## Bare rubber-track undercarriage, 2 t class

**Who and why**
- A purchasing group of water utilities and drainage boards tenders for one tracked base. Its equipment builders will fit drill rigs, work platforms and bank mowers to it.
- 200 a year. Depots maintain the machines themselves, so wear parts must be obtainable in standard sizes.

**Performance**
- Payload 2,000 kg; travel 1.5 km/h, forward and reverse.
- Climbs, descends and holds a 30° slope fully loaded. The centre of mass is up to 0.7 m above ground, over the middle.
- Brakes hold when oil pressure is lost.
- Survives being driven squarely into a kerb at full speed and load.

**Size and mass**
- At most 1,550 mm long and 1,100 mm wide.
- At most 450 kg, for trailer transport.

**Host machine**
- Builders drill or weld their own fixings into flat, level mounting faces, no more than 300 mm above ground, with at least 450 mm clear between the tracks.
- The host supplies oil at 14 MPa, with short peaks of 17.5 MPa, and up to 25 L/min a side. It has its own reversing valves, filter and relief valve.
- Each side has two working lines and a case drain, arriving from above. Couplings are ISO 8434-1, 10L (M16 x 1.5) and 8L (M14 x 1.5).

**Environment and service**
- Mud, grit and water to 150 mm deep; stumps and stones.
- 1,000 hours between wheel services, with no daily greasing.
- Track tension set, and tracks changed, with depot hand tools.

**Cost**
- €9,000 ex works, and at most €25,000 for patterns and tooling.

**Maker**
- A medium-sized builder of farm and construction machinery. It has machining, fabrication, painting and assembly shops, and regular foundry, forging, heat-treatment, plastics, rubber and hydraulics suppliers.

# The design

## What the slope and the kerb ask for

I allow 400 kg for the chassis, so the loaded machine weighs 2,400 kg, or 23.5 kN. On 30° gravity takes 11.8 kN along the slope. Rolling resistance at a tenth of the normal load adds 2.0 kN, making 13.8 kN.

A skid turn on level ground at a friction of 0.8 needs 0.8 × 23.5 × 1.044 / (4 × 0.77) = 6.4 kN from each track, plus 1.2 kN of rolling resistance. The same turn pushes each end of a track sideways with 11.8 / 2 × 0.8 = 4.7 kN.

For the kerb I take 1.5 times the loaded weight on one idler: 35.3 kN. For rough ground I let one roller a side carry half of 1.5 times the payload: 14.7 kN.

## Where the machine tips

With the centre of mass 0.7 m up, a 30° slope moves the load line 404 mm from the middle. Many undercarriages raise the sprocket and idler and stand on the rollers. Even at the length limit the outer rollers could then stand at most about 770 mm apart between the end wheels, and the machine would tip at 29°. So sprocket, rollers and idler all stand on one line and the whole wheelbase bears.

I want a quarter in hand for braking, which means 505 mm each way. On a stock 230 x 72 track with a 13-tooth sprocket, 41 links give 504 mm and 42 give 522 mm. I take 42: wheelbase 1,044 mm, length 1,400 mm. Up to 45 links would fit the length limit with the idler run forward, and spread the weight better, but they cost more track and scrub harder in turns.

A gauge of 770 mm gives 1,000 mm overall and 540 mm between the tracks.

## Beams between the frames, not over the tracks

Beams laid over the tracks would sit above 354 mm, and the limit is 300 mm. Mine butt on the inner walls of the side frames, with their tops at 259 mm. They are S355 tube, 100 x 80 x 6. With half the payload at mid-span, each sees 4.9 kN × 385 mm / 47,000 mm³ = 40 MPa, and 80 MPa if one beam takes everything.

Under each beam lies a 15 mm eye for a winch line, with a 22 mm hole for a shackle. The 13.8 kN of a climb pulls it with 13.8 kN / (38 × 15 mm) = 24 MPa and bends the beam sideways with 6.9 kN × 385 mm / 53,000 mm³ = 50 MPa. At three times that pull, with all the payload on one beam, the beam sees 150 + 80 = 230 MPa of its 355.

## Side frames from plate

A cast frame would spend the tooling budget on two large patterns. At 200 a year, laser-cut plate needs only programs and jigs. Each frame has an 8 mm top and inner wall in one bend of 10 mm radius, which takes the cold-forming grade S355MC. The other side stays open until the cross plates are in, and then a flat outer wall closes it. All that is welded is S355, and thicker plate goes where forces enter: motor plate, drive gusset, bulkhead and fork plate.

The roller shafts push up into slots in the walls, so weight bears on plate and not on screws. At the outer wall, where a shim takes 1 mm of the depth, that is 7.4 kN / (7 × 20 mm) = 53 MPa.

## Enough torque from 25 litres a minute

A 200 ml/rev orbital motor gives 446 N m at 14 MPa. Driving directly on the 149 mm pitch radius, two would pull 6 kN, which is too little for the slope. A 4.1 to 1 planetary stage at 80 % overall efficiency gives 1,460 N m a side. That is 9.8 kN per track and 19.6 kN together.

At 1.5 km/h the sprocket turns at 26.7 rpm and the motor needs 22 L/min. A 6 to 1 stage would need 32 L/min.

I buy motor, gears, hub bearings and spring-applied wet brake as one tested unit rated for 2,200 N m; the 17.5 MPa peak gives about 1,825 N m. Designing our own gearbox for 400 units a year would not meet the price. A counterbalance valve stops runaway downhill, and its shuttle releases the brake.

The sprocket is a 42CrMo4 casting. It is dished, so the web and bolt circle lie beside the toothed rim and stay clear of its hardening.

## Holding the track tight in reverse

In reverse the idler takes twice the track's pull: 19.6 kN rated. A recoil spring with less preload than that would give way and slacken the track. The spring has 24 mm wire and 120 mm outside diameter, and is wound from 316 to 272 mm. At 0.51 kN/mm that is 22.4 kN of preload. Peak torque moves the idler 4 mm. After 20 mm the spring holds 32.6 kN and a solid cone takes the rest.

For adjustment, a screw would rust in the mud. A grease cylinder of 60 mm bore does the job with a grease gun: 60 mm back to remove a track and 40 mm forward for tolerance and wear. The kerb raises it to 35.3 kN / 2,827 mm² = 125 bar, about 80 MPa in its 5 mm wall. A spill hole opens before the piston reaches its gland, so over-pumping cannot load the circlip.

## Wheels that live under water

Roller axles sit 90 mm above ground, well below the wading depth. Greased lip seals would need the daily attention the brief rules out. Rollers and idlers therefore run on bronze bushes in oil, behind metal face seals.

The ten rollers are turned C45, 90 mm in diameter. Their spacing of 1.6 pitches makes them cross the core bars one after another. At 14.7 kN the shaft sees 7.36 kN × 27 mm / 1,726 mm³ = 115 MPa at its 26 mm shoulder.

The idler is cast 42CrMo4, with bushes about 58 mm apart. Reverse pull and steering together give (9.8 + 10.8 kN) / (30 × 26 mm) = 26 MPa.

## Hoses out of reach of stumps

Two 3/8 inch hoses and a 1/4 inch drain leave the front of each drive housing. They run low under the rear crossbeam to bulkhead elbows that point up at its front. A wedge-nosed 6 mm guard covers them from ahead and below. One elbow stands 48 mm ahead of the other two: three in a row would need guards 25 mm wider, which would leave 410 mm between them, 40 mm too little. There are no electrics.

## Putting it together and keeping it going

Each side frame is welded and its drive seat machined. The frames are then jigged to the crossbeams, the winch eyes and guards added and the whole painted. Rollers go in from below and are shimmed and bolted. The tensioner, yoke and idler slide in from the front as one unit. Drive, sprocket and hoses follow, and the track is levered on with the idler run back.

The cylinder's rear screw goes in before the sprocket, whose teeth leave only 27 mm behind the end plate. Major tensioner work therefore starts with taking off the track and the sprocket. Tensioning needs only two cover screws undone and a grease gun.

## Check against the brief

- **Payload 2,000 kg:** met by calculation for undrilled beams, 80 of 355 MPa; what builders' holes and welds take from that must be worked out before release, and limits set for them. The roller shafts see 115 MPa against 305 or more in C45, but fatigue at their 0.5 mm shoulder radius is still to be calculated. The frame is to be tested. I estimate up to 205 MPa in its plates with a hard side load and a worn track. In S235 that would be a thin margin to 235 MPa, and work platforms carry people, so the plates are S355, which gives 355 / 205 = 1.7. The first frame gets strain gauges.
- **30° slope:** met for pull (19.6 against 13.8 kN) and for tipping (36.7°, or 35.2° with the mass midway between the beams). Holding needs a ground friction of 0.58, so wet grass may set the limit first; to be tested. A slide can hurt someone, so each crossbeam has an eye for a winch line, good for three times the 13.8 kN of a climb.
- **Speed and oil:** 22 of 25 L/min a side at 1.5 km/h before leakage, so the motor may lose 12 % at most. That isn't shown yet; the supplier's leakage figures under load must settle it.
- **Brake without pressure:** to be tested, also in a stop downhill. Each hub must hold 880 N m; with half as much again for wear and uneven sharing, the drive is ordered with a brake of 1,320 N m. Gripping at once downhill, that would move the load line 1.5 × 404 = 606 mm, past the 522 mm to the wheel, so a one-way throttle in each valve's brake line delays the brakes until the counterbalance valves have stopped the machine. Its delay is set in that test.
- **Kerb:** to be tested at 35.3 kN.
- **Length and width:** met, 1,400 mm with a new track and at most 1,440 mm with the idler run forward; 1,000 mm wide.
- **Mass:** about 410 of 450 kg, but with assumed weights for bought parts, such as 45 kg a track; open until their makers confirm them. The 10 kg over my allowance add 0.4 % to the loaded weight.
- **Mounting height and clear width:** met, 259 and 540 mm at the beam tops. Behind the beams the drive housings leave 470 mm, and below the beam tops the port guards leave 460 mm, which builders must allow for. The same goes for the winch eyes, which reach out 60 mm from under the beams, midway between the tracks.
- **Host couplings:** met, 10L and 8L, facing up.
- **Wading and 1,000 hours:** to be tested.
- **Hand-tool service:** tensioning met by layout; the track change is to be tested.
- **Wear parts in standard sizes:** met for track, idler bushes and face seals; to be confirmed for the rollers' 20 mm flanged bushes; missed for sprockets, idlers, roller shells and wear strips, which come from us. Question to the buyer: will these do if depots get the drawings? If not, wheels from spare-parts lists and wear strips of stock flat bar must go in, and the frame be laid out anew.
- **Price and tooling:** not costed; both need suppliers' prices and shop hours before release. Plate frames, a stock track, a bought drive and only two casting patterns serve them.

Some weak spots stay open. Ground pressure is 23.5 kN / (2 × 1.044 × 0.23 m²) = 49 kPa, too much for peat or soft meadow; if the buyer works there, a wider track must go in. The drive housings hang 66 mm above ground, where stumps and stones can hit them; the buyer must say what they have to clear, and they may need skid plates. Drive flanges, seal seats and tooth form must be checked against the suppliers' drawings before the first parts are cut.

Release and patterns both wait for the buyer's answers on wear parts, soft ground and clearance, which may change the frame. The model that follows doesn't have the stock wheels and wear strips.

design.py (build123d, millimetres) builds the pieces and their assembly, and ends with product, the parts list, where each made piece names the folder of its shop programs. Its other words: bodies: what moves as one, the first standing still; joins: how the copies of a body hold; joints: a tree, each at 0 in the pose drawn; stops: copies that meet at the end of a range; couples: gears, screws, belts and cables; rolls: how it runs on the floor; springs: their two ends; cables: drawn only; order: each copy with the way it comes from, and how far; show: about six seconds of the product at work; along: threaded on before the wire is fixed; carries: the load of its use; yearly: how many are made in a year; spec: the ratings, loads, sizes and flows of such a product; drives: what moves each axis; tools: tool points with their payload. Part 1 of 3:

FILE: design.py
import math
from functools import cache

from build123d import *


# ================================================================ layout
# X runs across the machine, Y forward from the sprocket axle, Z up from the floor.
# Within one track unit, "out" is measured across from the track's middle, positive away from the other track.
SIDES = (-1, 1)  # left, right
GAUGE = 770
TRACK_W, PITCH, LINKS, SPROCKET_TEETH = 230, 72, 42, 13
WHEELBASE = (LINKS - SPROCKET_TEETH) * PITCH / 2
PITCH_R = PITCH * SPROCKET_TEETH / math.tau
TREAD_TOP, BELT_OUT, BELT_IN = 28, 8, -17  # lug tops, outer and inner face of the belt, from its cord line
AXLE_Z = TREAD_TOP + PITCH_R  # sprocket, rollers and idler stand on one line, so the whole wheelbase bears: 49 kPa at full load
ROLLERS, ROLLER_D = 5, 90
ROLLER_STEP = (2 - 2 / ROLLERS) * PITCH  # the rollers pass over the core bars one after the other, a fifth of a pitch apart
ROLLER_Y = [WHEELBASE / 2 + (k - (ROLLERS - 1) / 2) * ROLLER_STEP for k in range(ROLLERS)]
ROLLER_Z = TREAD_TOP - BELT_IN + ROLLER_D / 2
ROLLER_DROP = ROLLER_Z - AXLE_Z
STRUT_Z = 10  # the tensioner lies this far above the axles, so that its spring clears the rollers by 6.5

# ISO metric threads: pitch, tap drill and clearance hole
THREADS = {6: (1, 5, 6.6), 8: (1.25, 6.8, 9), 10: (1.5, 8.5, 11), 12: (1.75, 10.2, 13)}

# interference on the diameter
BUSH_PRESS, COLLAR_PRESS, ROD_PRESS, FACE_SEAL_PRESS = 0.06, 0.04, 0.06, 0.08
SEAL_PRESS, LIP_PRESS = 0.3, 0.6  # the rod's wiper

# ================================================================ rubber track, stock size 230 x 72 x 42
LINK_PHASE = -8  # the first core bar, from the top of the sprocket
EDGE_HALF, SHOULDER_IN, SHOULDER_OUT = 4, 80, 85
CHANNEL_W = 37  # between the lug tops
LUG_W, LUG_END, LUG_DRAFT, LUG_ROOT = 16, 83, 17, -1
LUG_BLEND, BLEND_SLOPE, BLEND_END = 4, 45, 100  # a lug's foot flares into the belt, and runs out on the shoulder
HOOK_W, HOOK_L, HOOK_R = 15, 20, 6
WING_END, WING_SWEEP, WING_TOP = 106, 12, 21
SIPES, SIPE_STEP, SIPE_W, SIPE_DEPTH = 7, 8, 1.6, 1
HOOK_SIPE_L = 26  # one more sipe runs along the hook
SEAM_LINKS, INNER_SEAM_LINK, SEAM_W, SEAM_H = (2, 4, 6, 13), 24.5, 2, 1  # ridges of flash where the belt was joined in the press
HOLE_W, HOLE_L = 24, 32  # sprocket holes, on the cord line; their ends are the core bars' flanks
BAR_FLANK = 180 / SPROCKET_TEETH  # a forged bar narrows toward the inner face
FLASH_T, TEAR_W, TEAR_L = 2, 12, 28  # a torn skin of flash lies over each hole
BAR_FACE, BAR_SEAT_L = -15, 22  # between its horns a forged core bar lies bare
BAR_PAD_L, BAR_PAD_W, BAR_PAD_H, BAR_DRAFT = 40, 17, 1.9, 20  # sprocket and idler run on this pad
HORN_AT, HORN_W, HORN_L, HORN_H, HORN_DRAFT, HORN_R = 26.5, 22, 19, 21, 11, 6

# ================================================================ welded frame (heights from the axle)
PLATE_T, COVER_T, HEAVY_T = 8, 4, 15
FRAME_W, FRAME_TOP, FRAME_BOTTOM, FRAME_BEND_R = 150, 96, -112, 10
FRAME_IN = FRAME_W / 2 - PLATE_T
TOP_EDGE = FRAME_W / 2 - 4  # leaves a corner for the weld to the outer wall
BEND_START = FRAME_TOP - PLATE_T - FRAME_BEND_R
FRAME_REAR, FRAME_TOP_END, FRAME_KNEE, FRAME_NOSE = 168, 1076, 835, 1120
NOSE_TOP, NOSE_BOTTOM, NOSE_R, NOSE_TOP_R = BEND_START - PLATE_T, -92, 40, 16
TONGUE_Y, TONGUE_BOTTOM, TONGUE_R = 75, -92, 106  # inner wall and top run on behind the motor plate, round the drive's flange
TAIL_OUT, TAIL_KNEE, TAIL_R = -26, 140, 30  # there the top is cut back beside the sprocket
GUSSET_T, GUSSET_Y, GUSSET_HEEL, GUSSET_KNEE = HEAVY_T, 106, 120, 164  # the drive gusset does the same below the cylinder
IDLER_SLOT_W, TOP_SLOT_Y, FORK_SLOT_Y = 44, 858, 836  # they clear the idler when it is run right back and recoils
VENT_D = 20
WINDOW_D, ACCESS_SCREWS, ACCESS_W, ACCESS_H = 44, 76, 64, 104  # the cover's screws stand above and below the window, 28 from the nearest weld
OIL_WINDOW_L, OIL_WINDOW_H = 66, 18  # a key reaches the idler's oil plug wherever the track is tight
BEAM_W, BEAM_H, BEAM_WALL, BEAM_R, BEAM_TOP = 100, 80, 6, 9, 82
BEAM_Y = (302, 798)
BEAM_L, BEAM_Z = GAUGE - FRAME_W, BEAM_TOP - BEAM_H / 2
EYE_W, EYE_HOLE_D, EYE_AT, EYE_ROOT, EYE_R = 60, 22, 80, 30, 25  # the hole's centre lies 30 from the beam's face, which leaves room for a shackle
END_PLATE_Y, END_HOLE_D = 176, 44
BULKHEAD_T, CROSS_PLATE_BOTTOM, CROSS_PLATE_CORNER = 20, -30, 12  # end plate, bulkhead and gusset end above the rollers, 70 over the guide horns
WEB_Y, WEB_T, WEB_HOLE_D, WEB_BOTTOM = BEAM_Y[1] - BEAM_W / 2, 20, 132, 36  # 6 clear of the spring
GUIDE_W, GUIDE_H, GUIDE_FROM, GUIDE_TO, GUIDE_GAP = 20, 16, WEB_Y + WEB_T, 1104, 108  # the yoke has 2 of play in height and 3 in width
FORK_T, FORK_Y, FORK_TAPER_Y = HEAVY_T, 804, 1000  # the fork plate is the yoke's lower guide
FORK_HEEL_Y, FORK_HEEL_W, FORK_HEEL_ROOT = 786, 40, 72  # its heel reaches back between the last roller's treads
ROLLER_RAIL_T, ROLLER_RAIL_H, ROLLER_RAIL_FROM, ROLLER_RAIL_TO = 6, 34, ROLLER_Y[0] - 32, 900  # it runs on past the fork's root
STRIP_T, STRIP_FROM, STRIP_TO, STRIP_RAMP, STRIP_NOSE = 20, 290, 750, 70, 12
STRIP_H = 35.5

# ================================================================ drive housing
HOUSING_R, HOUSING_FRONT, HOUSING_CORNER_R, HOUSING_FLAT, HOUSING_T = 111, 208, 26, 76, 5
MOTOR_PLATE_OUT = -FRAME_W / 2 - HEAVY_T
HOUSING_OUT = -143
HOUSING_DEPTH = MOTOR_PLATE_OUT - HOUSING_OUT
MOTOR_PLATE_LAND, LID_GAP = 6, 1
LID_SCREWS = [(-92, 0), (143, 72), (143, -72)]
POST_D, POST_PILOT_D, POST_PILOT_L, POST_THREAD = 16, 8, 6, 15
POST_L = HOUSING_DEPTH - COVER_T
HOSE_OUT = (MOTOR_PLATE_OUT + HOUSING_OUT) / 2
HOSE_SLOT_Z, HOSE_SLOT_L, HOSE_SLOT_W, GROMMET_LIP = -20, 64, 32, 3

# The hoses run close under the rear crossbeam to elbows that point up at its front. A wedge-nosed guard carries them and covers them from ahead and below
GUARD_T, GUARD_BEND_R, GUARD_TOP, GUARD_BOTTOM, GUARD_NOSE_Y = 6, 6, 18, -62, 450  # its floor leaves room to lift the elbows in
GUARD_REAR, GUARD_ROOT = HOUSING_FRONT + MOTOR_PLATE_LAND, BEAM_Y[0] + BEAM_W / 2  # it butts on the motor plate and on the beam
GUARD_OUT, GUARD_NECK_OUT, GUARD_NECK_Y, GUARD_SHOULDER_Y = -155, -138, 306, 330  # 460 clear between the guards
PORT_FACE, PORT_PLAY = GUARD_TOP - GUARD_T, 1
# A, B, drain: height at the valve; (out, up) in the housing's grommet; (out, forward) at the guard, where B stands ahead of the others; hose diameter; bulkhead thread
HOSES = [(-15, (-113, -18), (-97, 374), 17, 16), (-51, (-118, -39), (-120, 422), 17, 16), (15, (-121, -1), (-142, 374), 13, 14)]
WORKING, DRAIN = HOSES[:2], HOSES[2:]

# ================================================================ what rollers and idlers share: oil-filled bushes behind metal face seals
BUSH_BORE, BUSH_D, BUSH_FLANGE_D, BUSH_FLANGE_T = 30, 34, 42, 2  # ISO 3547, flanged
BUSH_PLAY, END_PLAY, BUSH_GROOVE = 0.05, 0.5, (3, 0.5)  # the groove leads oil along the bore and over the flange
# Toric face seals: each seat has a ramp that loads the lapped faces, and a lip that keeps the rubber ring in; the two seats stand SEAL_GAP apart.
SEAL_RAMP, SEAL_LIP, SEAL_LIP_L, SEAL_LIP_SLOPE, SEAL_GAP, SEAL_FLOOR_GAP = 10, 0.3, 1.8, 0.8, 3, 0.5
SEAL_OVER = 3  # the seat's widest diameter over that of the lapped rings
COLLAR_WALL, COLLAR_GAP = 3, 1  # a collar stands in a recess of the wheel, and the gap keeps stones off the seal
AXLE_END_D, AXLE_FLATS, AXLE_PLAY, AXLE_THREAD, SLOT_LEAD = 26, 20, 0.3, 22, 3
AXLE_PLUG, PLUG_THREAD, OIL_WAY_D, OIL_HOLE_D = (8, 1, 8), 10, 5, 3  # DIN 906: thread, pitch, length


def seat_depth(seal):
    """A seal is (bore, outside, width), as in its maker's list."""
    return (seal[2] - SEAL_GAP) / 2 + SEAL_FLOOR_GAP


def seal_room(seal):
    """From the floor of one seat to the floor of the other."""
    return seal[2] + 2 * SEAL_FLOOR_GAP


def ramp_r(seal, z):
    """The radius of a seat's ramp, z above its floor."""
    return (seal[1] + SEAL_OVER) / 2 - (seat_depth(seal) - SEAL_LIP_L - z) * math.tan(math.radians(SEAL_RAMP))


def seal_seat(seal, floor, way=1):
    """A seat's profile in rising z; it opens toward `way`."""
    deep = seat_depth(seal)
    crest = deep - SEAL_LIP_L
    lip = ramp_r(seal, crest) - SEAL_LIP
    profile = [(ramp_r(seal, 0), 0, "R", 0.5), (ramp_r(seal, crest), crest), (lip, crest + SEAL_LIP_SLOPE), (lip, deep, "C", 0.5)]
    return [(r, floor + way * z, *ease) for r, z, *ease in profile][::way]


def collar_r(seal):
    return (seal[1] + SEAL_OVER) / 2 + COLLAR_WALL


# ================================================================ rollers
ROLLER_SHIM_T, ROLLER_SHIM_W, ROLLER_SHIM_L = 1, 19, 42  # the shaft goes up between the rails with this much room; the shim is then chosen to fill it
ROLLER_SHAFT_L, ROLLER_FLAT_L = FRAME_W - ROLLER_SHIM_T, PLATE_T + 0.5
ROLLER_SEAL, ROLLER_BUSH_L = (38, 51, 20), 20
COLLAR_HUB_D, COLLAR_BACK, COLLAR_PROUD = 37, 3.5, 4
COLLAR_L = seal_room(ROLLER_SEAL) + COLLAR_BACK  # from the floor of the roller's seal seat, which is the collar's origin
COLLAR_NOSE, COLLAR_LIP = BUSH_FLANGE_T + END_PLAY / 2, seat_depth(ROLLER_SEAL) + SEAL_GAP
COLLAR_OUTSIDE = [(COLLAR_HUB_D / 2, COLLAR_NOSE, "C", 0.3), (COLLAR_HUB_D / 2, COLLAR_LIP), (collar_r(ROLLER_SEAL), COLLAR_LIP, "C", 0.5), (collar_r(ROLLER_SEAL), COLLAR_L, "C", 1)]
COLLAR_INSIDE = [(AXLE_END_D / 2, COLLAR_NOSE, "C", 0.5), (AXLE_END_D / 2, COLLAR_L, "C", 0.5)]
ROLLER_FLOOR = ROLLER_SHAFT_L / 2 - ROLLER_FLAT_L - COLLAR_L
ROLLER_HALF = ROLLER_FLOOR + COLLAR_L - COLLAR_PROUD
TREAD_IN, WAIST_D, WAIST_HALF = 40, 44, 35.5  # two treads run on the unbroken belt outside the guide horns, and their flanks guide it
ROLLER_END = [(WAIST_D / 2, WAIST_HALF, "R", 5), (ROLLER_D / 2, TREAD_IN, "R", 4), (ROLLER_D / 2, ROLLER_HALF, "R", 2)]
ROLLER_PLUG = ROLLER_SHAFT_L / 2 - AXLE_THREAD - 3 * THREADS[12][0]  # the oil plug lies at the floor of the outer bolt's hole
ROLLER_OIL_HOLE = ROLLER_FLOOR + BUSH_FLANGE_T - ROLLER_BUSH_L - OIL_WAY_D / 2 - 1

# ================================================================ idler and yoke
IDLER_R, IDLER_W = 131.9, 30  # its rim runs on the core bars, between the guide horns
IDLER_RIM_T, IDLER_WEB, IDLER_HUB_D = 16, 14, 82
IDLER_DRAFT, IDLER_FILLET = 3, 6
IDLER_HOLES, IDLER_HOLE_D, IDLER_HOLE_PCD = 5, 44, 158
YOKE_Y, YOKE_W, YOKE_H, CHEEK_T, CHEEK_NOSE, CHEEK_LEAD = 875, 131, GUIDE_GAP - 2, 15, 32, 5
CHEEK_IN = YOKE_W / 2 - CHEEK_T
CHEEK_EDGE = 5  # this chamfer clears the guides' fillet welds
KEEPER_D, KEEPER_L, KEEPER_AT, KEEPER_IN = 6, 70, 17, 6  # ISO 8752 spring pin across each cheek's slot, ahead of the shaft
IDLER_SHAFT_L, IDLER_FLAT_L = YOKE_W - 2, CHEEK_T - 0.5
# The bushes stand in two bosses that reach out through the seals, 58 apart: 26 MPa with rated pull and 4.7 kN of steering force, 22 at a kerb.
IDLER_SEAL, IDLER_BUSH_L, IDLER_BOSS_D, IDLER_COLLAR_BACK = (45, 58, 21), 26, 43, 8
IDLER_THRUST = IDLER_SHAFT_L / 2 - IDLER_FLAT_L - IDLER_COLLAR_BACK  # the floor of the collar's seat, which is its origin
IDLER_FLOOR = IDLER_THRUST - seal_room(IDLER_SEAL)
IDLER_HUB_L = 2 * (IDLER_THRUST - END_PLAY / 2 - BUSH_FLANGE_T)
IDLER_COLLAR_OUTSIDE = [(collar_r(IDLER_SEAL), -seat_depth(IDLER_SEAL), "C", 0.5), (collar_r(IDLER_SEAL), IDLER_COLLAR_BACK, "C", 1)]
IDLER_COLLAR_INSIDE = [*seal_seat(IDLER_SEAL, 0, -1), (AXLE_END_D / 2, 0, "C", 0.5), (AXLE_END_D / 2, IDLER_COLLAR_BACK, "C", 0.5)]
# Between the bushes lies a chamber, with two ways to each seal: 50 ml of oil in all. One end of the shaft fills it and the other vents it.
CHAMBER_D, CHAMBER_L, SEAL_WAY_D, SEAL_WAY_AT, IDLER_OIL_HOLE = 56, 22, 4, 25, 8
YOKE_BACK_T, YOKE_BACK_H, YOKE_HOLE_D, YOKE_BOLTS = 15, 66, 26, 62
LARGE_WASHER = (13, 37, 3)  # ISO 7093 M12

# ================================================================ tensioner
ADJUST, ADJUST_SPARE, RECOIL = 60, 40, 20  # from a new track: back to take it off, and forward for tolerance and wear, which need 26
# In reverse the idler takes twice the track's pull: 19.6 kN at rated torque. The spring has 22.4 kN as fitted, gives 4 mm at peak torque, and has 32.6 kN at its stop.
SPRING_WIRE, SPRING_OD, SPRING_COILS, SPRING_FREE, SPRING_FITTED = 24, 120, 7.5, 316, 272
SEAT_D, SEAT_T, SEAT_BORE, BOSS_D, BOSS_L = 108, 15, 33, 70, 10
BLOCK_D, BLOCK_L, BLOCK_THREAD, NUT_POCKET_D = 82, 70, 18, 44  # a socket reaches the nut inside the block
BLOCK_Y = YOKE_Y - BLOCK_L
SPRING_Y = BLOCK_Y - SPRING_FITTED
SEAT_Y = SPRING_Y - SEAT_T
ROD_D, STEM_D, JOURNAL_D, JOURNAL_PLAY, ROD_SPIGOT_D, ROD_SPIGOT_L = 40, 32, 26, 0.3, 30, 18
BLOCK_LEAD = (STEM_D - JOURNAL_D) / 2  # as the spring is wound up, this cone leads the block from the thread onto the journal
ROD_THREAD, ROD_PITCH, WASHER_LAND, RELIEF_D, RELIEF_L = 20, 1.5, 2.5, 17.7, 4  # relief to DIN 76
SPRING_NUT, SPRING_WASHER = (30, 18), (21, 37, 3)  # ISO 4032: across flats, height; ISO 7089
ROD_THREAD_L = SPRING_FREE - SPRING_FITTED + SPRING_NUT[1]  # the nut winds the spring up from its free length, and lets it down again
BORE_D, BARREL_D, BARREL_BASE, PISTON_L, GLAND_D, GLAND_L, BARREL_LIP = 60, 70, 45, 30, 62, 20, 10
PISTON_SEAL_AT, SPILL_D, OVERRUN = 6, 3, 12  # past its stroke the piston uncovers a spill hole before it meets the gland, so grease never loads the circlip
MOUTH_Y = SEAT_Y - ADJUST - 5
GLAND_Y = MOUTH_Y - BARREL_LIP - GLAND_L
PISTON_Y = GLAND_Y - OVERRUN - ADJUST_SPARE - PISTON_L
BARREL_Y = PISTON_Y - ADJUST - BARREL_BASE
BARREL_L = MOUTH_Y - BARREL_Y
SPILL_AT = BARREL_BASE + ADJUST + ADJUST_SPARE + PISTON_SEAL_AT + SPILL_D
ROD_Y = PISTON_Y + PISTON_L - ROD_SPIGOT_L
ROD_SHOULDER = SEAT_Y - ROD_Y
ROD_STOP = BLOCK_Y - BOSS_L - RECOIL - ROD_Y  # the block's cone seats on this one before the spring goes solid
ROD_NUT = BLOCK_Y + SEAT_T - ROD_Y  # the nut is tightened on this shoulder, which sets the spring's length
ROD_L = ROD_NUT + ROD_THREAD_L
# The cylinder bears on the bulkhead with a narrow land. Its pilot is loose in the hole, so it lines up with the yoke; flats keep the valve at its window.
BARREL_LAND_D, BARREL_LAND, BARREL_PILOT_D, PILOT_PLAY = 40, 2, 28, 1
BARREL_PILOT_L = BULKHEAD_T + PILOT_PLAY
GREASE_AT, GREASE_FLAT, GREASE_THREAD, GREASE_PITCH, GREASE_DEPTH, GREASE_WAY = 32, 33, 14, 1.5, 13, 6  # the valve's spot face is shallow, to keep off the bore's corner
COPPER_WASHER = (14.2, 20, 1.5)
PISTON_SEAL = (50, 61.4, 7)  # its lips stand over the bore
SEAL_LEAD, GLAND_EDGE = 2.5, 0.2  # the cone that leads it into the bore also stops the gland
WIPER = (40, 48, 4)
GLAND_VENT_D, GLAND_VENT_AT = 3, 26.5
CIRCLIP_T, CIRCLIP_GROOVE_W, CIRCLIP_GROOVE_DEPTH, CIRCLIP_BAND = 2, 2.15, 1.5, 5  # DIN 472
SEAT_OUTSIDE = [(SEAT_D / 2, 0, "C", 1), (SEAT_D / 2, SEAT_T, "C", 1), (BOSS_D / 2, SEAT_T), (BOSS_D / 2, SEAT_T + BOSS_L, "C", 2)]
SEAT_INSIDE = [(SEAT_BORE / 2, 0, "C", 1), (SEAT_BORE / 2, SEAT_T + BOSS_L, "C", 1)]
BLOCK_OUTSIDE = [(BOSS_D / 2, -BOSS_L, "C", 2), (BOSS_D / 2, 0), (SEAT_D / 2, 0, "C", 1), (SEAT_D / 2, SEAT_T, "C", 1), (BLOCK_D / 2, SEAT_T, "R", 2), (BLOCK_D / 2, BLOCK_L, "C", 1)]
BLOCK_INSIDE = [(JOURNAL_D / 2, -BOSS_L, "C", BLOCK_LEAD), (JOURNAL_D / 2, SEAT_T, "C", 0.5), (NUT_POCKET_D / 2, SEAT_T, "R", 1), (NUT_POCKET_D / 2, BLOCK_L, "C", 1)]
ROD_OUTSIDE = [((ROD_SPIGOT_D + ROD_PRESS) / 2, 0, "C", 1), ((ROD_SPIGOT_D + ROD_PRESS) / 2, ROD_SPIGOT_L), (ROD_D / 2 - 0.03, ROD_SPIGOT_L, "C", 1),
               (ROD_D / 2 - 0.03, ROD_SHOULDER, "C", 0.5), ((SEAT_BORE + ROD_PRESS) / 2, ROD_SHOULDER, "R", 1),
               ((SEAT_BORE + ROD_PRESS) / 2, ROD_SHOULDER + SEAT_T + BOSS_L), (STEM_D / 2, ROD_SHOULDER + SEAT_T + BOSS_L + 2), (STEM_D / 2, ROD_STOP),
               ((JOURNAL_D - JOURNAL_PLAY) / 2, ROD_STOP + BLOCK_LEAD + JOURNAL_PLAY / 2, "R", 0.5), ((JOURNAL_D - JOURNAL_PLAY) / 2, ROD_NUT, "C", 0.5),
               (ROD_THREAD / 2, ROD_NUT), (ROD_THREAD / 2, ROD_L, "C", 1.5)]
GREASE_PISTON_OUTSIDE = [(BORE_D / 2 - 0.05, 0, "C", 1), (BORE_D / 2 - 0.05, PISTON_L, "C", 1)]
GREASE_PISTON_INSIDE = [(0, 0), (0, PISTON_L - ROD_SPIGOT_L - 1), (ROD_SPIGOT_D / 2, PISTON_L - ROD_SPIGOT_L - 1), (ROD_SPIGOT_D / 2, PISTON_L, "C", 1)]
GLAND_OUTSIDE = [(GLAND_D / 2 - 0.03, 0, "C", GLAND_EDGE), (GLAND_D / 2 - 0.03, GLAND_L, "C", 0.5)]
GLAND_INSIDE = [(ROD_D / 2, 0, "C", 1), (ROD_D / 2, GLAND_L - WIPER[2]), (WIPER[1] / 2, GLAND_L - WIPER[2]), (WIPER[1] / 2, GLAND_L, "C", 0.3)]
BARREL_OUTSIDE = [(BARREL_PILOT_D / 2, -BARREL_PILOT_L, "C", 2), (BARREL_PILOT_D / 2, 0), (BARREL_LAND_D / 2, 0), (BARREL_LAND_D / 2 + BARREL_LAND, BARREL_LAND),
                  (BARREL_D / 2, BARREL_LAND, "C", 1), (BARREL_D / 2, BARREL_L, "C", 0.5)]
BARREL_INSIDE = [(0, -BARREL_PILOT_L), (0, BARREL_BASE), (BORE_D / 2, BARREL_BASE), (BORE_D / 2, GLAND_Y - BARREL_Y + GLAND_EDGE - SEAL_LEAD),
                 (GLAND_D / 2, GLAND_Y - BARREL_Y + GLAND_EDGE), (GLAND_D / 2, BARREL_L, "C", 1)]

# ================================================================ sprocket and travel drive (z is "out")
# The drive is bought as one tested unit of the 2 to 2.5 t class, rated for 2,200 N m. Its short orbital motor (103 across, 145 long) lies inside the
# spindle, from DRIVE_REAR to the sprocket's plane; brake and planetary stage fill the hub's barrel beyond. Only its outside is drawn
CASE_PILOT_D, CASE_PCD, CASE_FLANGE_D = 155, 175, 195  # to the frame: spigot 155, 8 x M10 on 175
HUB_PILOT_D, HUB_PCD, HUB_FLANGE_D = 160, 180, 200  # to the sprocket: spigot 160, 8 x M10 on 180
FLANGE_BOLTS, FLANGE_T, FLANGE_GAP, SPIGOT_L, SPIGOT_PLAY = 8, 22, 50, 16, 0.1
DRIVE_REAR, DRIVE_END, MOTOR_D, MOTOR_PAD, SPINDLE_D, SPINDLE_END = -136, 109, 150, 52, 130, 30
CROWN_H, COVER_CROWN_D, COVER_PCD, COVER_SCREWS = 9, 124, 142, 12
PLUG_AT, PLUG_ANGLES, PLUG_D, PLUG_PITCH, PLUG_DEPTH = 45, (0, 90, 270), 10, 1, 12  # level, fill and drain
PLUG_WASHER = (10.2, 14, 1)  # DIN 7603
SPROCKET_W, SPROCKET_WEB, SPROCKET_RIM_R, SPROCKET_TIP_R, SPROCKET_DRAFT = 22, 14, 114, 149, 1.5  # the teeth reach the cord line, over the core bars' whole flank
SPROCKET_ROOT_R = IDLER_R
TOOTH = [(144, 12.5), (SPROCKET_TIP_R, 9.5)]  # radius and half width
TOOTH_FOOT, TOOTH_FILLET = 14, 2
# The sprocket is dished: web, pilot and bolt holes lie beside the toothed rim, out of the inductor's reach, and stay tough and true.
WEB_FACE, DISH_FLOOR_R, DISH_BACK_R, DISH_NECK_R = -13, 100, 102, 110
HUB_FACE = WEB_FACE - SPROCKET_WEB
SPROCKET_INSIDE = [(HUB_PILOT_D / 2, HUB_FACE, "C", 1), (HUB_PILOT_D / 2, WEB_FACE)]
CASE_FACE = HUB_FACE - FLANGE_GAP
DRIVE_SEAM = HUB_FACE - FLANGE_GAP / 2  # its face seal lies under this gap
DRIVE_SEAT_D, DRIVE_SEAT_DEPTH = CASE_FLANGE_D + 3, -FRAME_W / 2 - CASE_FACE  # seat, bore and bolt circle are cut in the welded frame

# the drive's counterbalance valve, on the motor's port face
VALVE_OUT, VALVE_L, VALVE_T, VALVE_TOP, VALVE_BOTTOM = -118, 40, 34, 44, -68
VALVE_SCREWS = [(y, z) for y in (33, -33) for z in (10, -10)]
VALVE_SCREW_L, VALVE_COUNTERBORE, VALVE_THREAD = 40, (11, 9), 11
PORTS = {13: (13.157, 1.337, 19), 17: (20.955, 1.814, 27)}  # by hose: G1/4 and G1/2 thread, pitch, hexagon
PORT_DEPTH, HOSE_END_L, HOSE_TAIL_L, BULKHEAD_SHANK, ELBOW_LEG = 12, 46, 44, 30, 24


# ================================================================ outlines
def eased(points):
    """An outline whose corners may carry ("C", chamfer) or ("R", radius), as (point, centre of the arc that ends there or None)."""
    steps = []
    for k, p in enumerate(points):
        here = Vector(*p[:2])
        if len(p) == 2:
            steps.append((here, None))
            continue
        back, on = ((Vector(*points[(k + way) % len(points)][:2]) - here).normalized() for way in (-1, 1))
        half = math.acos(back.dot(on)) / 2
        reach = p[3] if p[2] == "C" else p[3] / math.tan(half)
        centre = None if p[2] == "C" else here + (back + on).normalized() * (p[3] / math.sin(half))
        steps += [(here + back * reach, None), (here + on * reach, centre)]
    return steps


def outline(points, plane=Plane.XY):
    """The face inside such an outline."""
    steps = eased(points)
    with BuildSketch(plane) as face:
        with BuildLine():
            for (start, _), (end, centre) in zip(steps[-1:] + steps, steps):
                if centre is not None:
                    ThreePointArc(start, centre + ((start + end) / 2 - centre).normalized() * (end - centre).length, end)
                elif (end - start).length > 1e-6:
                    Line(start, end)
        make_face()
    return face.sketch


def half_section(outside, inside=None):
    """Half the section of a turned piece, from its outer and inner profiles (radius, z), both in rising z."""
    return outline(outside + (inside or [(0, outside[0][1]), (0, outside[-1][1])])[::-1], Plane.XZ)


def band(inner_d, outer_d, z, width, edge=0):
    """Half the section of a plain ring or groove."""
    ease = ("C", edge) if edge else ()
    return half_section([(outer_d / 2, z, *ease), (outer_d / 2, z + width, *ease)], [(inner_d / 2, z, *ease), (inner_d / 2, z + width, *ease)])


def both_ends(end):
    """A profile that is the same at both ends, from its upper one."""
    return [(r, -z, *ease) for r, z, *ease in reversed(end)] + end


def polar(radius, angles):
    return [(radius * math.cos(math.radians(a)), radius * math.sin(math.radians(a))) for a in angles]


def spaced(count, start=0):
    return [start + k * 360 / count for k in range(count)]


def drill_depth(d, thread):
    return thread + 3 * THREADS[d][0]


@cache
def tapped_hole(d, thread):
    """A blind tapped hole, going down from z = 0."""
    core, deep = THREADS[d][1] / 2, drill_depth(d, thread)
    with BuildPart() as hole:
        revolve(half_section([(core, -deep), (core, -thread), (d / 2, -thread), (d / 2, 0)]), Axis.Z)
    return hole.part


UP = (Align.CENTER, Align.CENTER, Align.MIN)
DOWN = (Align.CENTER, Align.CENTER, Align.MAX)
FLIP = Rot(180, 0, 0)
ENDS = (Location(), FLIP)  # both ends of an axle
CASE_HOLES, HUB_HOLES = (polar(pcd / 2, spaced(FLANGE_BOLTS, 180 / FLANGE_BOLTS)) for pcd in (CASE_PCD, HUB_PCD))
PLUGS = polar(PLUG_AT, PLUG_ANGLES)


# ================================================================ track
RUNS = [(0, 0, WHEELBASE), (WHEELBASE, math.pi, 0)]  # upper and lower run: the wheel that it leaves, the angle there, and the wheel that it wraps next


def on_wheel(y, angle, along=0.0):
    """A plane on the cord line: x across, y along the track, z out of the loop."""
    out = Vector(0, math.sin(angle), math.cos(angle))
    return Plane(Vector(0, y, 0) + out * PITCH_R + out.cross(Vector(1, 0, 0)) * along, x_dir=(1, 0, 0), z_dir=out)


def station(link):
    """Where a link's core bar lies; half numbers give the sprocket holes."""
    run, along = divmod((LINK_PHASE + link * PITCH) % (LINKS * PITCH), LINKS * PITCH / 2)
    start, angle, end = RUNS[int(run)]
    return (on_wheel(start, angle, along) if along <= WHEELBASE else on_wheel(end, angle + (along - WHEELBASE) / PITCH_R)).location


def endless(section):
    """A section (across, out from the cord line) carried round the whole loop."""
    across = lambda at: outline(section, Plane(at.origin, x_dir=(1, 0, 0), z_dir=-at.y_dir))
    with BuildPart() as ring:
        for start, angle, end in RUNS:
            extrude(across(on_wheel(start, angle)), amount=WHEELBASE, dir=on_wheel(start, angle).y_dir)
            revolve(across(on_wheel(end, angle)), Axis((0, end, 0), (-1, 0, 0)), 180)
    return ring.part


def both_sides(half):
    return half + [(-u, v) for u, v in reversed(half)]


BELT_SECTION = [(SHOULDER_IN, BELT_IN), (TRACK_W / 2, -EDGE_HALF), (TRACK_W / 2, EDGE_HALF), (SHOULDER_OUT, BELT_OUT)]
LUG_TURNS = [Rot(0, 0, turn) for turn in (0, 180)]


def lug_outline(spread):
    """The top of a lug, larger all round by `spread`, as it lies at the lug's root."""
    inner, hook, side, toe = CHANNEL_W / 2 - spread, CHANNEL_W / 2 + HOOK_W + spread, LUG_W / 2 + spread, LUG_W / 2 + HOOK_L + spread
    sweep = WING_SWEEP / (WING_END - LUG_END)
    mitre, far, toe_r = spread * math.tan(math.atan(sweep) / 2), TRACK_W / 2 + 2 * spread, HOOK_R + spread
    return outline([(inner, side), (inner, -toe, "R", toe_r), (hook, -toe, "R", toe_r), (hook, -side), (LUG_END + mitre, -side),
                    (far, -side + sweep * (far - LUG_END - mitre)), (far, side + sweep * (far - LUG_END + mitre)), (LUG_END - mitre, side)], Plane.XY.offset(LUG_ROOT))


@cache
def tread_lug():
    """One stepped block: a siped bar, a hook beside the channel and a swept wing that falls to the shoulder."""
    lean, flare, edge = math.tan(math.radians(LUG_DRAFT)), math.tan(math.radians(BLEND_SLOPE)), TRACK_W / 2 - 1
    high, blend_top = TREAD_TOP - LUG_ROOT, BELT_OUT + LUG_BLEND
    crown = [(0, LUG_ROOT), (edge, LUG_ROOT), (edge, EDGE_HALF + 2), (WING_END, WING_TOP), (LUG_END - SIPE_W, TREAD_TOP), (0, TREAD_TOP)]
    beside_channel = CHANNEL_W / 2 - high * lean
    with BuildPart() as foot:
        extrude(lug_outline((TREAD_TOP - blend_top) * lean + (blend_top - LUG_ROOT) * flare), amount=blend_top - LUG_ROOT + 1, dir=(0, 0, 1), taper=BLEND_SLOPE)
        extrude(outline([(beside_channel, LUG_ROOT), (BLEND_END, LUG_ROOT), (BLEND_END, EDGE_HALF), (CHANNEL_W / 2 + LUG_END / 2, TREAD_TOP), (CHANNEL_W / 2, TREAD_TOP)], Plane.XZ),
                amount=PITCH, both=True, mode=Mode.INTERSECT)
    with BuildPart() as lug:
        extrude(lug_outline(high * lean), amount=high, dir=(0, 0, 1), taper=LUG_DRAFT)
        extrude(outline(crown, Plane.XZ), amount=PITCH, both=True, mode=Mode.INTERSECT)
        add(foot.part)
        with BuildSketch(Plane.XZ):
            with Locations(*[(LUG_END - SIPE_STEP * (k + 1), TREAD_TOP) for k in range(SIPES)]):
                Polygon((-SIPE_W, SIPE_DEPTH), (0, -SIPE_DEPTH), (SIPE_W, SIPE_DEPTH), align=None)
        extrude(amount=PITCH / 2, both=True, mode=Mode.SUBTRACT)
        with Locations(((CHANNEL_W + HOOK_W) / 2 - SIPE_W, -HOOK_L / 2, TREAD_TOP)):
            Box(SIPE_W, HOOK_SIPE_L, 2 * SIPE_DEPTH, mode=Mode.SUBTRACT)
    return lug.part


@cache
def press_seam():
    """A thin ridge right across the tread, over both lugs and through the channel."""
    foot = CHANNEL_W / 2 - (TREAD_TOP - BELT_OUT) * math.tan(math.radians(LUG_DRAFT))
    ridge = [(foot - SEAM_H, BELT_OUT + SEAM_H), (CHANNEL_W / 2 - SEAM_H, TREAD_TOP + SEAM_H), (LUG_END, TREAD_TOP + SEAM_H), (WING_END, WING_TOP - SEAM_H), (WING_END, 0)]
    with BuildPart() as seam:
        extrude(outline(both_sides(ridge), Plane.XZ), amount=SEAM_W / 2, both=True)
    return seam.part


def inner_seam():
    """The same across one shoulder of the belt's inner face."""
    ridge = [(SHOULDER_IN, BELT_IN + SEAM_H), (SHOULDER_IN + SEAM_H, BELT_IN - SEAM_H), (TRACK_W / 2 - SEAM_H, -EDGE_HALF - SEAM_H), (TRACK_W / 2 - SEAM_H, 0)]
    with BuildPart() as seam:
        extrude(outline(ridge, Plane.XZ), amount=SEAM_W / 2, both=True)
    return seam.part


def sprocket_hole(link):
    """The hole ahead of a link's core bar: its ends stand parallel round the wheels, and open inward where the track is straight."""
    out = lambda k: Plane(station(k)).z_dir
    back, front = (math.tan(math.radians(BAR_FLANK - out(link + 0.5).get_angle(out(k)))) for k in (link, link + 1))
    levels = (BELT_OUT - FLASH_T, BELT_IN - FLASH_T - 2)
    with BuildPart() as hole:
        extrude(outline([(v * back - HOLE_L / 2, v) for v in levels] + [(HOLE_L / 2 - v * front, v) for v in reversed(levels)], Plane.YZ), amount=HOLE_W / 2, both=True)
        with BuildSketch():
            Polygon((TEAR_W / 2, 0), (TEAR_W / 4, TEAR_L / 2), (-TEAR_W / 2, 0), (-TEAR_W / 4, -TEAR_L / 2), align=None)
        extrude(amount=BELT_OUT + 1)
    return hole.part


@cache
def bar_seat():
    with BuildPart() as seat:
        with Locations((0, 0, BAR_FACE)):
            Box(2 * HORN_AT, BAR_SEAT_L, HORN_H / 2, align=DOWN)
    return seat.part


@cache
def core_bar():
    """What shows of a forged core bar: a pad between two guide horns."""
    inner_face = Plane(origin=(0, 0, BAR_FACE), x_dir=(1, 0, 0), z_dir=(0, 0, -1))
    with BuildPart() as bar:
        with BuildSketch(inner_face):
            with Locations((HORN_AT, 0), (-HORN_AT, 0)):
                RectangleRounded(HORN_W, HORN_L, HORN_R)
        extrude(amount=HORN_H, taper=HORN_DRAFT)
        with BuildSketch(inner_face):
            Rectangle(BAR_PAD_L, BAR_PAD_W)
        extrude(amount=BAR_PAD_H, taper=BAR_DRAFT)
    return bar.part


def on_floor(lug):
    """The floor flattens the corner of a lug that is just leaving it."""
    return lug.split(Plane.XY.offset(-AXLE_Z)) if lug.bounding_box().min.Z < -AXLE_Z - 0.01 else lug


def make_track():
    """Bought whole, with its steel cords and core bars vulcanised in; its origin is the sprocket's centre."""
    # rubber, cords and bars are one solid
    links = range(LINKS)
    lugs = [on_floor(station(k) * turn * tread_lug()) for k in links for turn in LUG_TURNS]
    with BuildPart() as track:
        add(endless(both_sides(BELT_SECTION)))
        add(lugs, clean=False)
        add([station(k + 0.5) * sprocket_hole(k) for k in links] + [station(k) * bar_seat() for k in links], clean=False, mode=Mode.SUBTRACT)
        seams = [station(k) * press_seam() for k in SEAM_LINKS] + [station(INNER_SEAM_LINK) * turn * inner_seam() for turn in LUG_TURNS]
        add([station(k) * core_bar() for k in links] + seams, clean=False)
    return track.part


# ================================================================ frame
def frame_wall(top, rear):
    """A wall of the side frame up to `top`, as (forward, up) from the sprocket axle."""
    knee = [(FRAME_REAR, FRAME_BOTTOM, "R", 12), (FRAME_KNEE, FRAME_BOTTOM)]
    nose = [(FRAME_NOSE, NOSE_BOTTOM, "R", NOSE_R), (FRAME_NOSE, NOSE_TOP, "R", NOSE_TOP_R), (FRAME_TOP_END, NOSE_TOP, "R", min(top - NOSE_TOP - 2, NOSE_TOP_R)), (FRAME_TOP_END, top)]
    with BuildSketch() as wall:
        add(outline([*rear, *knee, *nose]))
        with Locations(*[(y, ROLLER_DROP) for y in ROLLER_Y]):
            add(axle_slot(ROLLER_DROP - FRAME_BOTTOM), rotation=-90, mode=Mode.SUBTRACT)
    return wall.sketch


def inner_wall():
    """Its tongue runs on behind the motor plate; the holes vent the crossbeams for welding."""
    with BuildSketch() as wall:
        add(frame_wall(BEND_START, [(TONGUE_Y, BEND_START), (TONGUE_Y, TONGUE_BOTTOM, "R", 12)]))
        Circle(TONGUE_R, mode=Mode.SUBTRACT)
        with Locations(*[(y, BEAM_Z) for y in BEAM_Y]):
            Circle(VENT_D / 2, mode=Mode.SUBTRACT)
    return wall.sketch


def axle_slot(length):
    """A slot that takes a shaft's end by its flats; its flared mouth lies `length` along +x."""
    half = (AXLE_FLATS + AXLE_PLAY) / 2
    with BuildSketch() as slot:
        Circle((AXLE_END_D + COLLAR_PRESS) / 2)
        Rectangle(length, AXLE_END_D, align=(Align.MIN, Align.CENTER))
        Rectangle(4 * length, 2 * half, mode=Mode.INTERSECT)
        Polygon((length - SLOT_LEAD, -half), (length, -half - SLOT_LEAD), (length, half + SLOT_LEAD), (length - SLOT_LEAD, half), align=None)
    return slot.sketch


def idler_slot(start):
    """Seen from above, as (out, forward); its mouth widens for the guide horns."""
    with BuildSketch() as slot:
        with Locations((0, (start + FRAME_NOSE + IDLER_SLOT_W) / 2)):
            SlotOverall(FRAME_NOSE + IDLER_SLOT_W - start, IDLER_SLOT_W, rotation=90)
        add(outline(both_sides([(IDLER_SLOT_W / 2, FORK_TAPER_Y), (FRAME_IN - GUIDE_W, GUIDE_TO)])))
    return slot.sketch


def sprocket_bay():
    """What the top's tail leaves free for the sprocket, as (out, forward)."""
    return outline([(TAIL_OUT, 0), (TAIL_OUT, TAIL_KNEE, "R", TAIL_R), (TOP_EDGE, FRAME_REAR), (TOP_EDGE, 0)])


GREASE_PORT = (BARREL_Y + GREASE_AT, STRUT_Z)
ACCESS_HOLES = [(GREASE_PORT[0], STRUT_Z + way * ACCESS_SCREWS / 2) for way in SIDES]


def side_frame(side):
    """Top and inner wall of the frame's channel, in one bend; its origin is the sprocket's centre."""
    top = [(TOP_EDGE, FRAME_TOP), (-FRAME_W / 2, FRAME_TOP, "R", FRAME_BEND_R + PLATE_T), (-FRAME_W / 2, BEND_START),
           (-FRAME_IN, BEND_START), (-FRAME_IN, FRAME_TOP - PLATE_T, "R", FRAME_BEND_R), (TOP_EDGE, FRAME_TOP - PLATE_T)]
    with BuildPart() as frame:
        extrude(outline(top, Plane.XZ.offset(-TONGUE_Y)), amount=FRAME_TOP_END - TONGUE_Y, dir=(0, 1, 0))
        for opening in (idler_slot(TOP_SLOT_Y), sprocket_bay()):
            extrude(opening, amount=FRAME_TOP, dir=(0, 0, 1), mode=Mode.SUBTRACT)
        extrude(Plane.YZ.offset(-FRAME_IN) * inner_wall(), amount=PLATE_T, dir=(-1, 0, 0))
        if side < 0:
            mirror(about=Plane.YZ, mode=Mode.REPLACE)
    return frame.part


def make_side_frame_left():
    return side_frame(-1)


def make_side_frame_right():
    return side_frame(1)


def make_outer_wall():
    # closes the channel under the top's edge; the grease valve and the idler's oil plug are reached through its windows
    with BuildPart() as wall:
        with BuildSketch():
            add(frame_wall(FRAME_TOP - PLATE_T, [(FRAME_REAR, FRAME_TOP - PLATE_T)]))
            with Locations(GREASE_PORT):
                Circle(WINDOW_D / 2, mode=Mode.SUBTRACT)
            with Locations((WHEELBASE + ADJUST_SPARE / 2, 0)):
                SlotOverall(OIL_WINDOW_L, OIL_WINDOW_H, mode=Mode.SUBTRACT)
        extrude(amount=PLATE_T)
        with Locations(*ACCESS_HOLES):
            Hole(8 / 2)
    return wall.part


def make_crossbeam():
    with BuildPart() as beam:
        with BuildSketch(Plane.YZ):
            RectangleRounded(BEAM_W, BEAM_H, BEAM_R)
            RectangleRounded(BEAM_W - 2 * BEAM_WALL, BEAM_H - 2 * BEAM_WALL, BEAM_R - BEAM_WALL, mode=Mode.SUBTRACT)
        extrude(amount=BEAM_L / 2, both=True)
    return beam.part


def cross_plate(bottom):
    """What fills the channel from its top down to `bottom`; the corners clear the bends."""
    top = FRAME_TOP - PLATE_T
    return outline([(FRAME_IN, bottom, "C", 3), (FRAME_IN, top, "C", CROSS_PLATE_CORNER), (-FRAME_IN, top, "C", CROSS_PLATE_CORNER), (-FRAME_IN, bottom, "C", 3)])


def make_winch_eye():
    """Lies under a crossbeam, so that the line pulls along the tube's wall, and reaches out past it; its origin is below the beam's middle."""
    end = EYE_AT + EYE_W / 2
    with BuildPart() as eye:
        with BuildSketch():
            add(outline([(-EYE_W / 2, -EYE_ROOT), (EYE_W / 2, -EYE_ROOT), (EYE_W / 2, end, "R", EYE_R), (-EYE_W / 2, end, "R", EYE_R)]))
            with Locations((0, EYE_AT)):
                Circle(EYE_HOLE_D / 2, mode=Mode.SUBTRACT)
        extrude(amount=HEAVY_T)
    return eye.part


def make_end_plate():
    """Closes the channel behind the cylinder; a socket reaches the cylinder's bolt through its opening."""
    with BuildPart() as plate:
        with BuildSketch():
            add(cross_plate(CROSS_PLATE_BOTTOM))
            with Locations((0, STRUT_Z)):
                Circle(END_HOLE_D / 2, mode=Mode.SUBTRACT)
        extrude(amount=PLATE_T)
    return plate.part


def make_drive_gusset():
    """Lies under end plate and bulkhead and reaches back along the tongue: with the top it boxes the motor plate to both walls."""
    with BuildPart() as gusset:
        extrude(outline([(-FRAME_IN, GUSSET_Y), (TAIL_OUT, GUSSET_HEEL, "R", PLATE_T), (TAIL_OUT, GUSSET_KNEE, "R", TAIL_R / 2), (FRAME_IN, FRAME_REAR),
                         (FRAME_IN, BARREL_Y), (-FRAME_IN, BARREL_Y)]), amount=GUSSET_T, dir=(0, 0, 1))
    return gusset.part


def make_bulkhead():
    with BuildSketch() as hole:
        Circle(BARREL_PILOT_D / 2 + PILOT_PLAY)
        Rectangle(2 * BARREL_PILOT_D, AXLE_FLATS + 2 * PILOT_PLAY, mode=Mode.INTERSECT)
    with BuildPart() as plate:
        with BuildSketch():
            add(cross_plate(CROSS_PLATE_BOTTOM))
            with Locations((0, STRUT_Z)):
                add(hole.sketch, mode=Mode.SUBTRACT)
        extrude(amount=BULKHEAD_T)
    return plate.part


def make_web_plate():
    """Backs the inner wall at the front crossbeam against the side load of steering; it arches over the spring."""
    with BuildPart() as plate:
        with BuildSketch():
            add(cross_plate(WEB_BOTTOM))
            with Locations((0, STRUT_Z)):
                Circle(WEB_HOLE_D / 2, mode=Mode.SUBTRACT)
        extrude(amount=WEB_T)
    return plate.part


def make_guide_rail():
    """The yoke's upper guide; it runs back to the web plate."""
    with BuildPart() as rail:
        Box(GUIDE_W, GUIDE_TO - GUIDE_FROM, GUIDE_H)
    return rail.part


def make_fork_plate():
    """Ties the two walls together behind the idler, and runs forward on each side of it as a flange on which the yoke slides."""
    with BuildPart() as plate:
        with BuildSketch():
            add(outline(both_sides([(FORK_HEEL_W / 2, FORK_HEEL_Y), (FORK_HEEL_ROOT / 2, FORK_Y), (FRAME_IN, FORK_Y), (FRAME_IN, GUIDE_TO)])))
            add(idler_slot(FORK_SLOT_Y), mode=Mode.SUBTRACT)
        extrude(amount=FORK_T)
    return plate.part


def make_roller_rail():
    """Doubles the wall's lower edge, shuts the axle slots and takes the rollers' bolts; each pair is welded with gauge shafts bolted between."""
    with BuildPart() as rail:
        with BuildSketch():
            with Locations((ROLLER_RAIL_FROM, 0)):
                RectangleRounded(ROLLER_RAIL_TO - ROLLER_RAIL_FROM, ROLLER_RAIL_H, 6, align=(Align.MIN, Align.CENTER))
            with Locations(*[(y, 0) for y in ROLLER_Y]):
                Circle(THREADS[12][2] / 2, mode=Mode.SUBTRACT)
        extrude(amount=ROLLER_RAIL_T)
    return rail.part


def make_wear_strip():
    """Carries the upper run between its guide horns."""
    half = (STRIP_TO - STRIP_FROM) / 2
    with BuildPart() as strip:
        extrude(outline([(half, 0), (half, STRIP_NOSE, "R", 5), (half - STRIP_RAMP, STRIP_H, "R", 100), (STRIP_RAMP - half, STRIP_H, "R", 100), (-half, STRIP_NOSE, "R", 5), (-half, 0)]),
                amount=STRIP_T, dir=(0, 0, 1))
    return strip.part


# the housing's flanks are tangent to its round end and its two corners
HOUSING_CORNER = (HOUSING_FRONT - HOUSING_CORNER_R, HOUSING_FLAT)
HOUSING_FLANK = math.atan2(HOUSING_CORNER[1], HOUSING_CORNER[0]) + math.acos((HOUSING_R - HOUSING_CORNER_R) / math.hypot(*HOUSING_CORNER))


def housing_outline(grow):
    """The drive housing seen from the side, larger all round by `grow`."""
    big, small, normal = HOUSING_R + grow, HOUSING_CORNER_R + grow, Vector(math.cos(HOUSING_FLANK), math.sin(HOUSING_FLANK))
    with BuildSketch() as shape:
        with BuildLine():
            CenterArc((0, 0), big, math.degrees(HOUSING_FLANK), 180 - math.degrees(HOUSING_FLANK))
            Line(normal * big, Vector(HOUSING_CORNER) + normal * small)
            CenterArc(HOUSING_CORNER, small, 0, math.degrees(HOUSING_FLANK))
            Polyline((HOUSING_FRONT + grow, HOUSING_FLAT), (HOUSING_FRONT + grow, 0), (-big, 0))
        make_face()
        mirror(about=Plane.XZ)
    return shape.sketch


def make_motor_plate():
    with BuildPart() as plate:
        with BuildSketch():
            add(housing_outline(MOTOR_PLATE_LAND))
            Circle(CASE_PILOT_D / 2, mode=Mode.SUBTRACT)
            with Locations(*CASE_HOLES):
                Circle(THREADS[10][2] / 2, mode=Mode.SUBTRACT)
            with Locations(*LID_SCREWS):
                Circle(POST_PILOT_D / 2 + 0.25, mode=Mode.SUBTRACT)
        extrude(amount=HEAVY_T)
        with Locations((0, 0, HEAVY_T)):
            Cylinder(DRIVE_SEAT_D / 2, DRIVE_SEAT_DEPTH, align=DOWN, mode=Mode.SUBTRACT)
    return plate.part

def hose_slot(grow):
    with BuildSketch() as slot:
        SlotOverall(HOSE_SLOT_L + 2 * grow, HOSE_SLOT_W + 2 * grow)
    return slot.sketch


def make_housing_wall():
    """One strip, bent and rolled shut; the hoses leave through its front."""
    with BuildPart() as wall:
        with BuildSketch():
            add(housing_outline(0))
            add(housing_outline(-HOUSING_T), mode=Mode.SUBTRACT)
        extrude(amount=HOUSING_DEPTH)
        extrude(Plane.YZ.offset(HOUSING_FRONT) * Pos(HOSE_SLOT_Z, HOUSING_DEPTH / 2) * hose_slot(0), amount=HOUSING_T, dir=(-1, 0, 0), mode=Mode.SUBTRACT)
    return wall.part


def make_housing_lid():
    with BuildPart() as lid:
        with BuildSketch():
            add(housing_outline(-HOUSING_T - LID_GAP))
            with Locations(*LID_SCREWS):
                Circle(THREADS[8][2] / 2, mode=Mode.SUBTRACT)
        extrude(amount=COVER_T)
    return lid.part


POST_OUTSIDE = [(POST_PILOT_D / 2, -POST_PILOT_L, "C", 0.5), (POST_PILOT_D / 2, 0), (POST_D / 2, 0), (POST_D / 2, POST_L, "C", 0.5)]


def make_lid_post():
    with BuildPart() as post:
        revolve(half_section(POST_OUTSIDE), Axis.Z)
        with Locations((0, 0, POST_L)):
            add(tapped_hole(8, POST_THREAD), mode=Mode.SUBTRACT)
    return post.part


def make_access_cover():
    with BuildPart() as cover:
        with BuildSketch():
            RectangleRounded(ACCESS_W, ACCESS_H, 16)
            with GridLocations(0, ACCESS_SCREWS, 1, 2):
                Circle(THREADS[8][2] / 2, mode=Mode.SUBTRACT)
        extrude(amount=COVER_T)
    return cover.part


def guard_side(inward):
    """The guard's outer face seen from the side, or one that lies `inward` of it, as (forward, up)."""
    top, bottom, r = GUARD_TOP - inward, GUARD_BOTTOM + inward, GUARD_BEND_R + GUARD_T - inward
    nose = GUARD_NOSE_Y - inward * math.tan(math.radians(22.5))
    return [(GUARD_REAR, bottom), (nose, bottom, "R", r), (nose + (top - bottom) / 2, (top + bottom) / 2, "R", r), (nose, top, "R", r), (GUARD_ROOT, top)]


def guard_plan(end):
    """The guard seen from above, up to `end`, as (out, forward); its floor narrows to the housing."""
    return outline([(-FRAME_W / 2, GUARD_REAR), (-FRAME_W / 2, end), (GUARD_OUT, end), (GUARD_OUT, GUARD_SHOULDER_Y, "R", 12),
                    (GUARD_NECK_OUT, GUARD_NECK_Y, "R", 12), (GUARD_NECK_OUT, GUARD_REAR, "R", 12)])


def port_guard(side):
    """Floor, nose and port plate in three bends, open toward the machine's middle; its origin is the sprocket's centre."""
    with BuildPart() as guard:
        extrude(outline(guard_side(0) + guard_side(GUARD_T)[::-1], Plane.YZ), amount=-GUARD_OUT, dir=(-1, 0, 0))
        extrude(guard_plan(GUARD_NOSE_Y + GUARD_TOP - GUARD_BOTTOM), amount=-GUARD_BOTTOM, both=True, mode=Mode.INTERSECT)
        for *_, port, _, thread in HOSES:
            with Locations((*port, PORT_FACE)):
                Cylinder((thread + PORT_PLAY) / 2, GUARD_T, align=UP, mode=Mode.SUBTRACT)
        if side < 0:
            mirror(about=Plane.YZ, mode=Mode.REPLACE)
    return guard.part


def make_port_guard_left():
    return port_guard(-1)


def make_port_guard_right():
    return port_guard(1)


# ================================================================ rollers and idler
def wheel_mouth(seal, floor, end):
    """At each end of a roller or idler: a seat for the face seal, and a recess for the collar."""
    recess = collar_r(seal) + COLLAR_GAP
    return [*seal_seat(seal, floor), (recess, floor + seat_depth(seal), "R", 0.5), (recess, end, "C", 0.5)]


ROLLER_INSIDE = both_ends([(BUSH_D / 2, ROLLER_FLOOR, "C", 0.8), *wheel_mouth(ROLLER_SEAL, ROLLER_FLOOR, ROLLER_HALF)])
IDLER_INSIDE = both_ends([(BUSH_D / 2, IDLER_HUB_L / 2, "C", 0.8)])
IDLER_MOUTH = wheel_mouth(IDLER_SEAL, IDLER_FLOOR, IDLER_HUB_L / 2)
COLLAR_SEAT = seal_seat(ROLLER_SEAL, seal_room(ROLLER_SEAL), -1)
CHAMBER = both_ends([(CHAMBER_D / 2, CHAMBER_L / 2, "R", 3)])  # cored
SEAL_WAYS = polar(SEAL_WAY_AT, spaced(2))


def make_roller_shell():
    with BuildPart() as shell:
        revolve(half_section(both_ends(ROLLER_END), ROLLER_INSIDE), Axis.Z)
    return shell.part


def make_seal_collar():
    """Pressed on the roller's shaft up to its shoulder: it carries the fixed half of the face seal, and its nose takes the bush's thrust."""
    mouth = (COLLAR_SEAT[0][0] + COLLAR_WALL, COLLAR_LIP)
    with BuildPart() as collar:
        revolve(half_section(COLLAR_OUTSIDE, COLLAR_INSIDE), Axis.Z)
        revolve(half_section([(mouth[0], 0), mouth, *COLLAR_SEAT], [(COLLAR_HUB_D / 2, 0), (COLLAR_HUB_D / 2, seal_room(ROLLER_SEAL))]), Axis.Z, mode=Mode.SUBTRACT)
    return collar.part


def make_idler_collar():
    """Pressed on the idler's shaft up to its shoulder: it carries the fixed half of the face seal, and its floor takes the bush's thrust."""
    with BuildPart() as collar:
        revolve(half_section(IDLER_COLLAR_OUTSIDE, IDLER_COLLAR_INSIDE), Axis.Z)
    return collar.part


def axle_profile(length, shoulder):
    seat = (AXLE_END_D + COLLAR_PRESS) / 2
    return both_ends([((BUSH_BORE - BUSH_PLAY) / 2, shoulder, "C", 0.3), (seat, shoulder, "R", 0.5), (seat, length / 2, "C", 1)])


def oil_way(plug_at, hole_at):
    """A plug's thread from `plug_at` down, and the drillings that lead from it out through the journal at `hole_at`."""
    plug, pitch, _ = AXLE_PLUG
    with BuildPart() as way:
        with Locations((0, 0, plug_at)):
            Cylinder(plug / 2, PLUG_THREAD, align=DOWN)
            Cylinder((plug - pitch) / 2, PLUG_THREAD + 3 * pitch, align=DOWN)
            Cylinder(OIL_WAY_D / 2, plug_at - hole_at + OIL_WAY_D / 2, align=DOWN)
        with Locations(Pos(0, 0, hole_at) * Rot(-90, 0, 0)):
            Cylinder(OIL_HOLE_D / 2, BUSH_BORE, align=UP)
    return way.part


def two_flats(length):
    """What is milled off a shaft's end, down from z = 0."""
    with BuildPart() as flats:
        with GridLocations(0, 2 * AXLE_FLATS, 1, 2):
            Box(2 * AXLE_FLATS, AXLE_FLATS, length, align=DOWN)
    return flats.part


def make_roller_shaft():
    """A fixed shaft: a hardened journal, two flats and an M12 hole at each end, and an oil way from the outer one."""
    with BuildPart() as shaft:
        revolve(half_section(axle_profile(ROLLER_SHAFT_L, ROLLER_FLOOR + COLLAR_NOSE)), Axis.Z)
        with Locations(*[end * Pos(0, 0, ROLLER_SHAFT_L / 2) for end in ENDS]):
            add([tapped_hole(12, AXLE_THREAD), two_flats(ROLLER_FLAT_L)], mode=Mode.SUBTRACT)
        add(oil_way(ROLLER_PLUG, ROLLER_OIL_HOLE), mode=Mode.SUBTRACT)
    return shaft.part


def make_idler_shaft():
    """A fixed shaft: a hardened journal, and at each end two flats and an oil way into the wheel's chamber."""
    with BuildPart() as shaft:
        revolve(half_section(axle_profile(IDLER_SHAFT_L, IDLER_THRUST)), Axis.Z)
        with Locations(*ENDS):
            add([Pos(0, 0, IDLER_SHAFT_L / 2) * two_flats(IDLER_FLAT_L), oil_way(IDLER_SHAFT_L / 2, IDLER_OIL_HOLE)], mode=Mode.SUBTRACT)
    return shaft.part
